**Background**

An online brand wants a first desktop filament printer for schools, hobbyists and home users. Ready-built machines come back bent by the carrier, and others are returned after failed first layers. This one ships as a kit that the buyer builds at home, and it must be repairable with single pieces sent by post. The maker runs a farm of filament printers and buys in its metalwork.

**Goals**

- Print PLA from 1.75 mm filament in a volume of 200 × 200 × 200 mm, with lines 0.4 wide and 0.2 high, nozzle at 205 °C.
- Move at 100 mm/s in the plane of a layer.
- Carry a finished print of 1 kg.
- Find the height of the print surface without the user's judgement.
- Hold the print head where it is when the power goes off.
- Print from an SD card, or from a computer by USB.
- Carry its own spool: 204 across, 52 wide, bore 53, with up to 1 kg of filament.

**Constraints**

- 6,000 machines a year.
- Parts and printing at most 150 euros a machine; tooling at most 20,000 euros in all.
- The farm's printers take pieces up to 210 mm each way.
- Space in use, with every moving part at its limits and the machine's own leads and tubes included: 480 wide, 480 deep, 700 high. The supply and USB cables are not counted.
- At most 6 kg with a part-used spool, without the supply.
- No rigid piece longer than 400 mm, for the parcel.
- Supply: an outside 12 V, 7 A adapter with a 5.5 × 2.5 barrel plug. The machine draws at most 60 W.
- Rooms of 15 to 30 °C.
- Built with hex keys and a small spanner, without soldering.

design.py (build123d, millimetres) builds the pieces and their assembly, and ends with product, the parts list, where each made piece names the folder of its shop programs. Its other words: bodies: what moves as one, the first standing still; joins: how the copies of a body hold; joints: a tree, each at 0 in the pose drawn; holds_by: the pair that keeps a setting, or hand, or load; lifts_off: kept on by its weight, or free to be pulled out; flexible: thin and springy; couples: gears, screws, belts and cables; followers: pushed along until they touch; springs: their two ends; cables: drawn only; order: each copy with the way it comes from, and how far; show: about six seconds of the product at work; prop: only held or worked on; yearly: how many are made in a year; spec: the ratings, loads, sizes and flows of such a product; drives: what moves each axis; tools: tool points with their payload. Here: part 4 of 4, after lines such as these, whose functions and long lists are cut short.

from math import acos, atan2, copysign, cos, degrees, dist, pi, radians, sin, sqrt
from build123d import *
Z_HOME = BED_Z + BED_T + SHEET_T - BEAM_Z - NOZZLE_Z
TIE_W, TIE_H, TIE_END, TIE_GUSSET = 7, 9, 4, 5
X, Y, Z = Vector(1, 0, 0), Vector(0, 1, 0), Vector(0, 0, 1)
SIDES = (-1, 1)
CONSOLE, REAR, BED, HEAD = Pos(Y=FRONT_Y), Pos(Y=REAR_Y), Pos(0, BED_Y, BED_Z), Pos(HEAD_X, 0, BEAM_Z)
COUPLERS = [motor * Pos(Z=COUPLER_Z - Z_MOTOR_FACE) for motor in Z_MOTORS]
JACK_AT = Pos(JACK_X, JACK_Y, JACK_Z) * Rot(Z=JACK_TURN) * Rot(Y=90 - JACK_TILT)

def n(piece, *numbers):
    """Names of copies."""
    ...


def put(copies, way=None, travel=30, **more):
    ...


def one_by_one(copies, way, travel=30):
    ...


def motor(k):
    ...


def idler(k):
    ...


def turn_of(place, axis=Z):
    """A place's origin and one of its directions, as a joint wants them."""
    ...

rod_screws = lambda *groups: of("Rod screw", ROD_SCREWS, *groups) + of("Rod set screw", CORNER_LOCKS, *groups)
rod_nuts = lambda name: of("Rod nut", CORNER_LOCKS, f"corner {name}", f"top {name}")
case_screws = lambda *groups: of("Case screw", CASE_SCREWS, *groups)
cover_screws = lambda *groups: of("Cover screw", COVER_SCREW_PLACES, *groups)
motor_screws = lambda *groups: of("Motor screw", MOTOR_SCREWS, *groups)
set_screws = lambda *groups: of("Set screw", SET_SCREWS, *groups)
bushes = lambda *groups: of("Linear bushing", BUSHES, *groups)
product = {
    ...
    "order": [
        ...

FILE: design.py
        put(n("Y belt"), in_place="threaded"),  # with the fork run forward; its ends slide into the clamp one by one
        put(n("Print sheet"), Z),
        put(n("Long rod", 5, 6, 7, 8), Z),
        put(rod_screws("foot left"), -X, 15), put(rod_screws("foot right"), X, 15),
        {"group": "hot end", "steps": [
            put(n("Heater block")), put(n("Nozzle"), -Z, 15), put(n("Heat break"), Z, 15),
            put(n("Heater") + n("Thermistor"), -Y), put(n("Heater screw") + set_screws("sensor"), -Z, 15),
            put(n("Heat sink"), Z), put(n("Tube collet"), Z, 15)]},
        {"group": "head", "steps": [
            put(n("Head shell")), put(n("Probe"), -Z, 70), put(case_screws("probe"), X, 15),
            put(["@hot end"], -X, 40), put(n("Fan", 1, 2), -X, 40), put(bushes("head"), -X, 40),
            put(n("Head cover"), -X), put(cover_screws("cover") + case_screws("neck"), -X, 15)]},
        {"group": "idler end", "steps": [
            put(n("Idler carriage")), *one_by_one(bushes("right"), Z, 60), put(n("Lead nut", 2), -Z, 15),
            put(idler(1), X), {"put": n("Idler screw"), "path": [[0, -23, 0], [30, 0, 0]]}]},

        {"group": "beam", "steps": [
            put(n("Motor carriage")), *one_by_one(bushes("left"), Z, 60), put(n("Lead nut", 1), -Z, 15),
            put(n("Home switch", 1) + n("Switch plunger", 1), X), put(n("Switch screw", 1, 2), -Z, 30),
            {"group": "x drive", "steps": [put(motor(1)), put(n("Pulley", 1), Y), put(set_screws("x"), (-1, 0, -1), 10)]},
            put(["@x drive"], (-1, 0, -1), 60), *[{"put": [screw], "path": [[0, 12, 0], [-40, 0, 0]]} for screw in motor_screws("x")], put(n("X tension screw"), X),
            put(n("Short rod", 1, 2), X), put(["@head"], X, 270), put(["@idler end"], X), put(rod_screws("beam"), -Z, 15),
            put(n("Belt clamp"), -Z), put(n("X belt"), in_place="threaded"), put(n("Clamp screw", 1, 2), -Z, 14)]},
        put(["@beam"], Z, 300),
        put(n("Lead screw", 1, 2), Z, 100),
        *[put(n("Coupler screw", 2 * k), turn_of(COUPLERS[k - 1], X)["axis"], 10) for k in (1, 2)],
        *[{"group": f"{name} corner", "steps": [put(n(f"{name.title()} corner")), put(rod_nuts(name), -Z, 40)]} for name in ("left", "right")],
        {"group": "top frame", "steps": [put(["@left corner"]), put(n("Short rod", 3, 4), X), put(["@right corner"], X), put(rod_screws("top left", "top right"), Z, 15)]},
        put(["@top frame"], Z, 50),
        put(rod_screws("corner left"), -X, 15), put(rod_screws("corner right"), X, 15),
        {"group": "stand", "steps": [put(n("Stand tie")), *[{"put": n("Stand frame", k), "path": [[0, 0, -TIE_H - 1], [side * 20, 0, 0]]} for k, side in zip((1, 2), SIDES)]]},
        put(["@stand"], Z),
        {"group": "reel", "steps": [put(n("Spool") + n("Filament coil")), put(n("Spool axle"), X, 90)]},
        put(["@reel"], Z, 120),
        put(n("Filament"), X, 60),
        put(n("Supply socket"), Z, 15), put(n("Supply plug"), turn_of(JACK_AT)["axis"], 12), put(n("USB plug"), -Y, 12),
        put(n("Loom tie") + n("Supply tie"), in_place="tied"),
    ],
    "show": [
        {"move": {"x": 50, "y": 150, "z": Z_HOME + 0.2}, "seconds": 1.2},
        *[{"move": {**corner, "feed": 36 * k, "roller": 38 * k, "spool": 2.6 * k}, "seconds": 1, "steady": True}
          for k, corner in enumerate(({"x": 150}, {"y": 50}, {"x": 50}, {"y": 150}), 1)],
        {"move": {"z": 120, "x": 100, "y": 0}, "seconds": 1.5},
    ],
    # Mass: about 4.5 kg of printer and, by estimate, 0.7 kg of stand and spool
    "spec": {"grams": 5200, "volts": 12, "watts": 60, "hot": {"Heater-1": 205}, "size": [360, 400, None],
             "flows": [{"of": "air", "bar": 0.0003, "bore": 4, "in": list((HEAD * Pos(inlet)).position), "out": list((HEAD * Pos(outlet)).position)}
                       for inlet, outlet in (((0, 25, 25), (0, -1.5, -12.7)), ((0, -29.5, 22), (-15, -11, 15)))]},
}
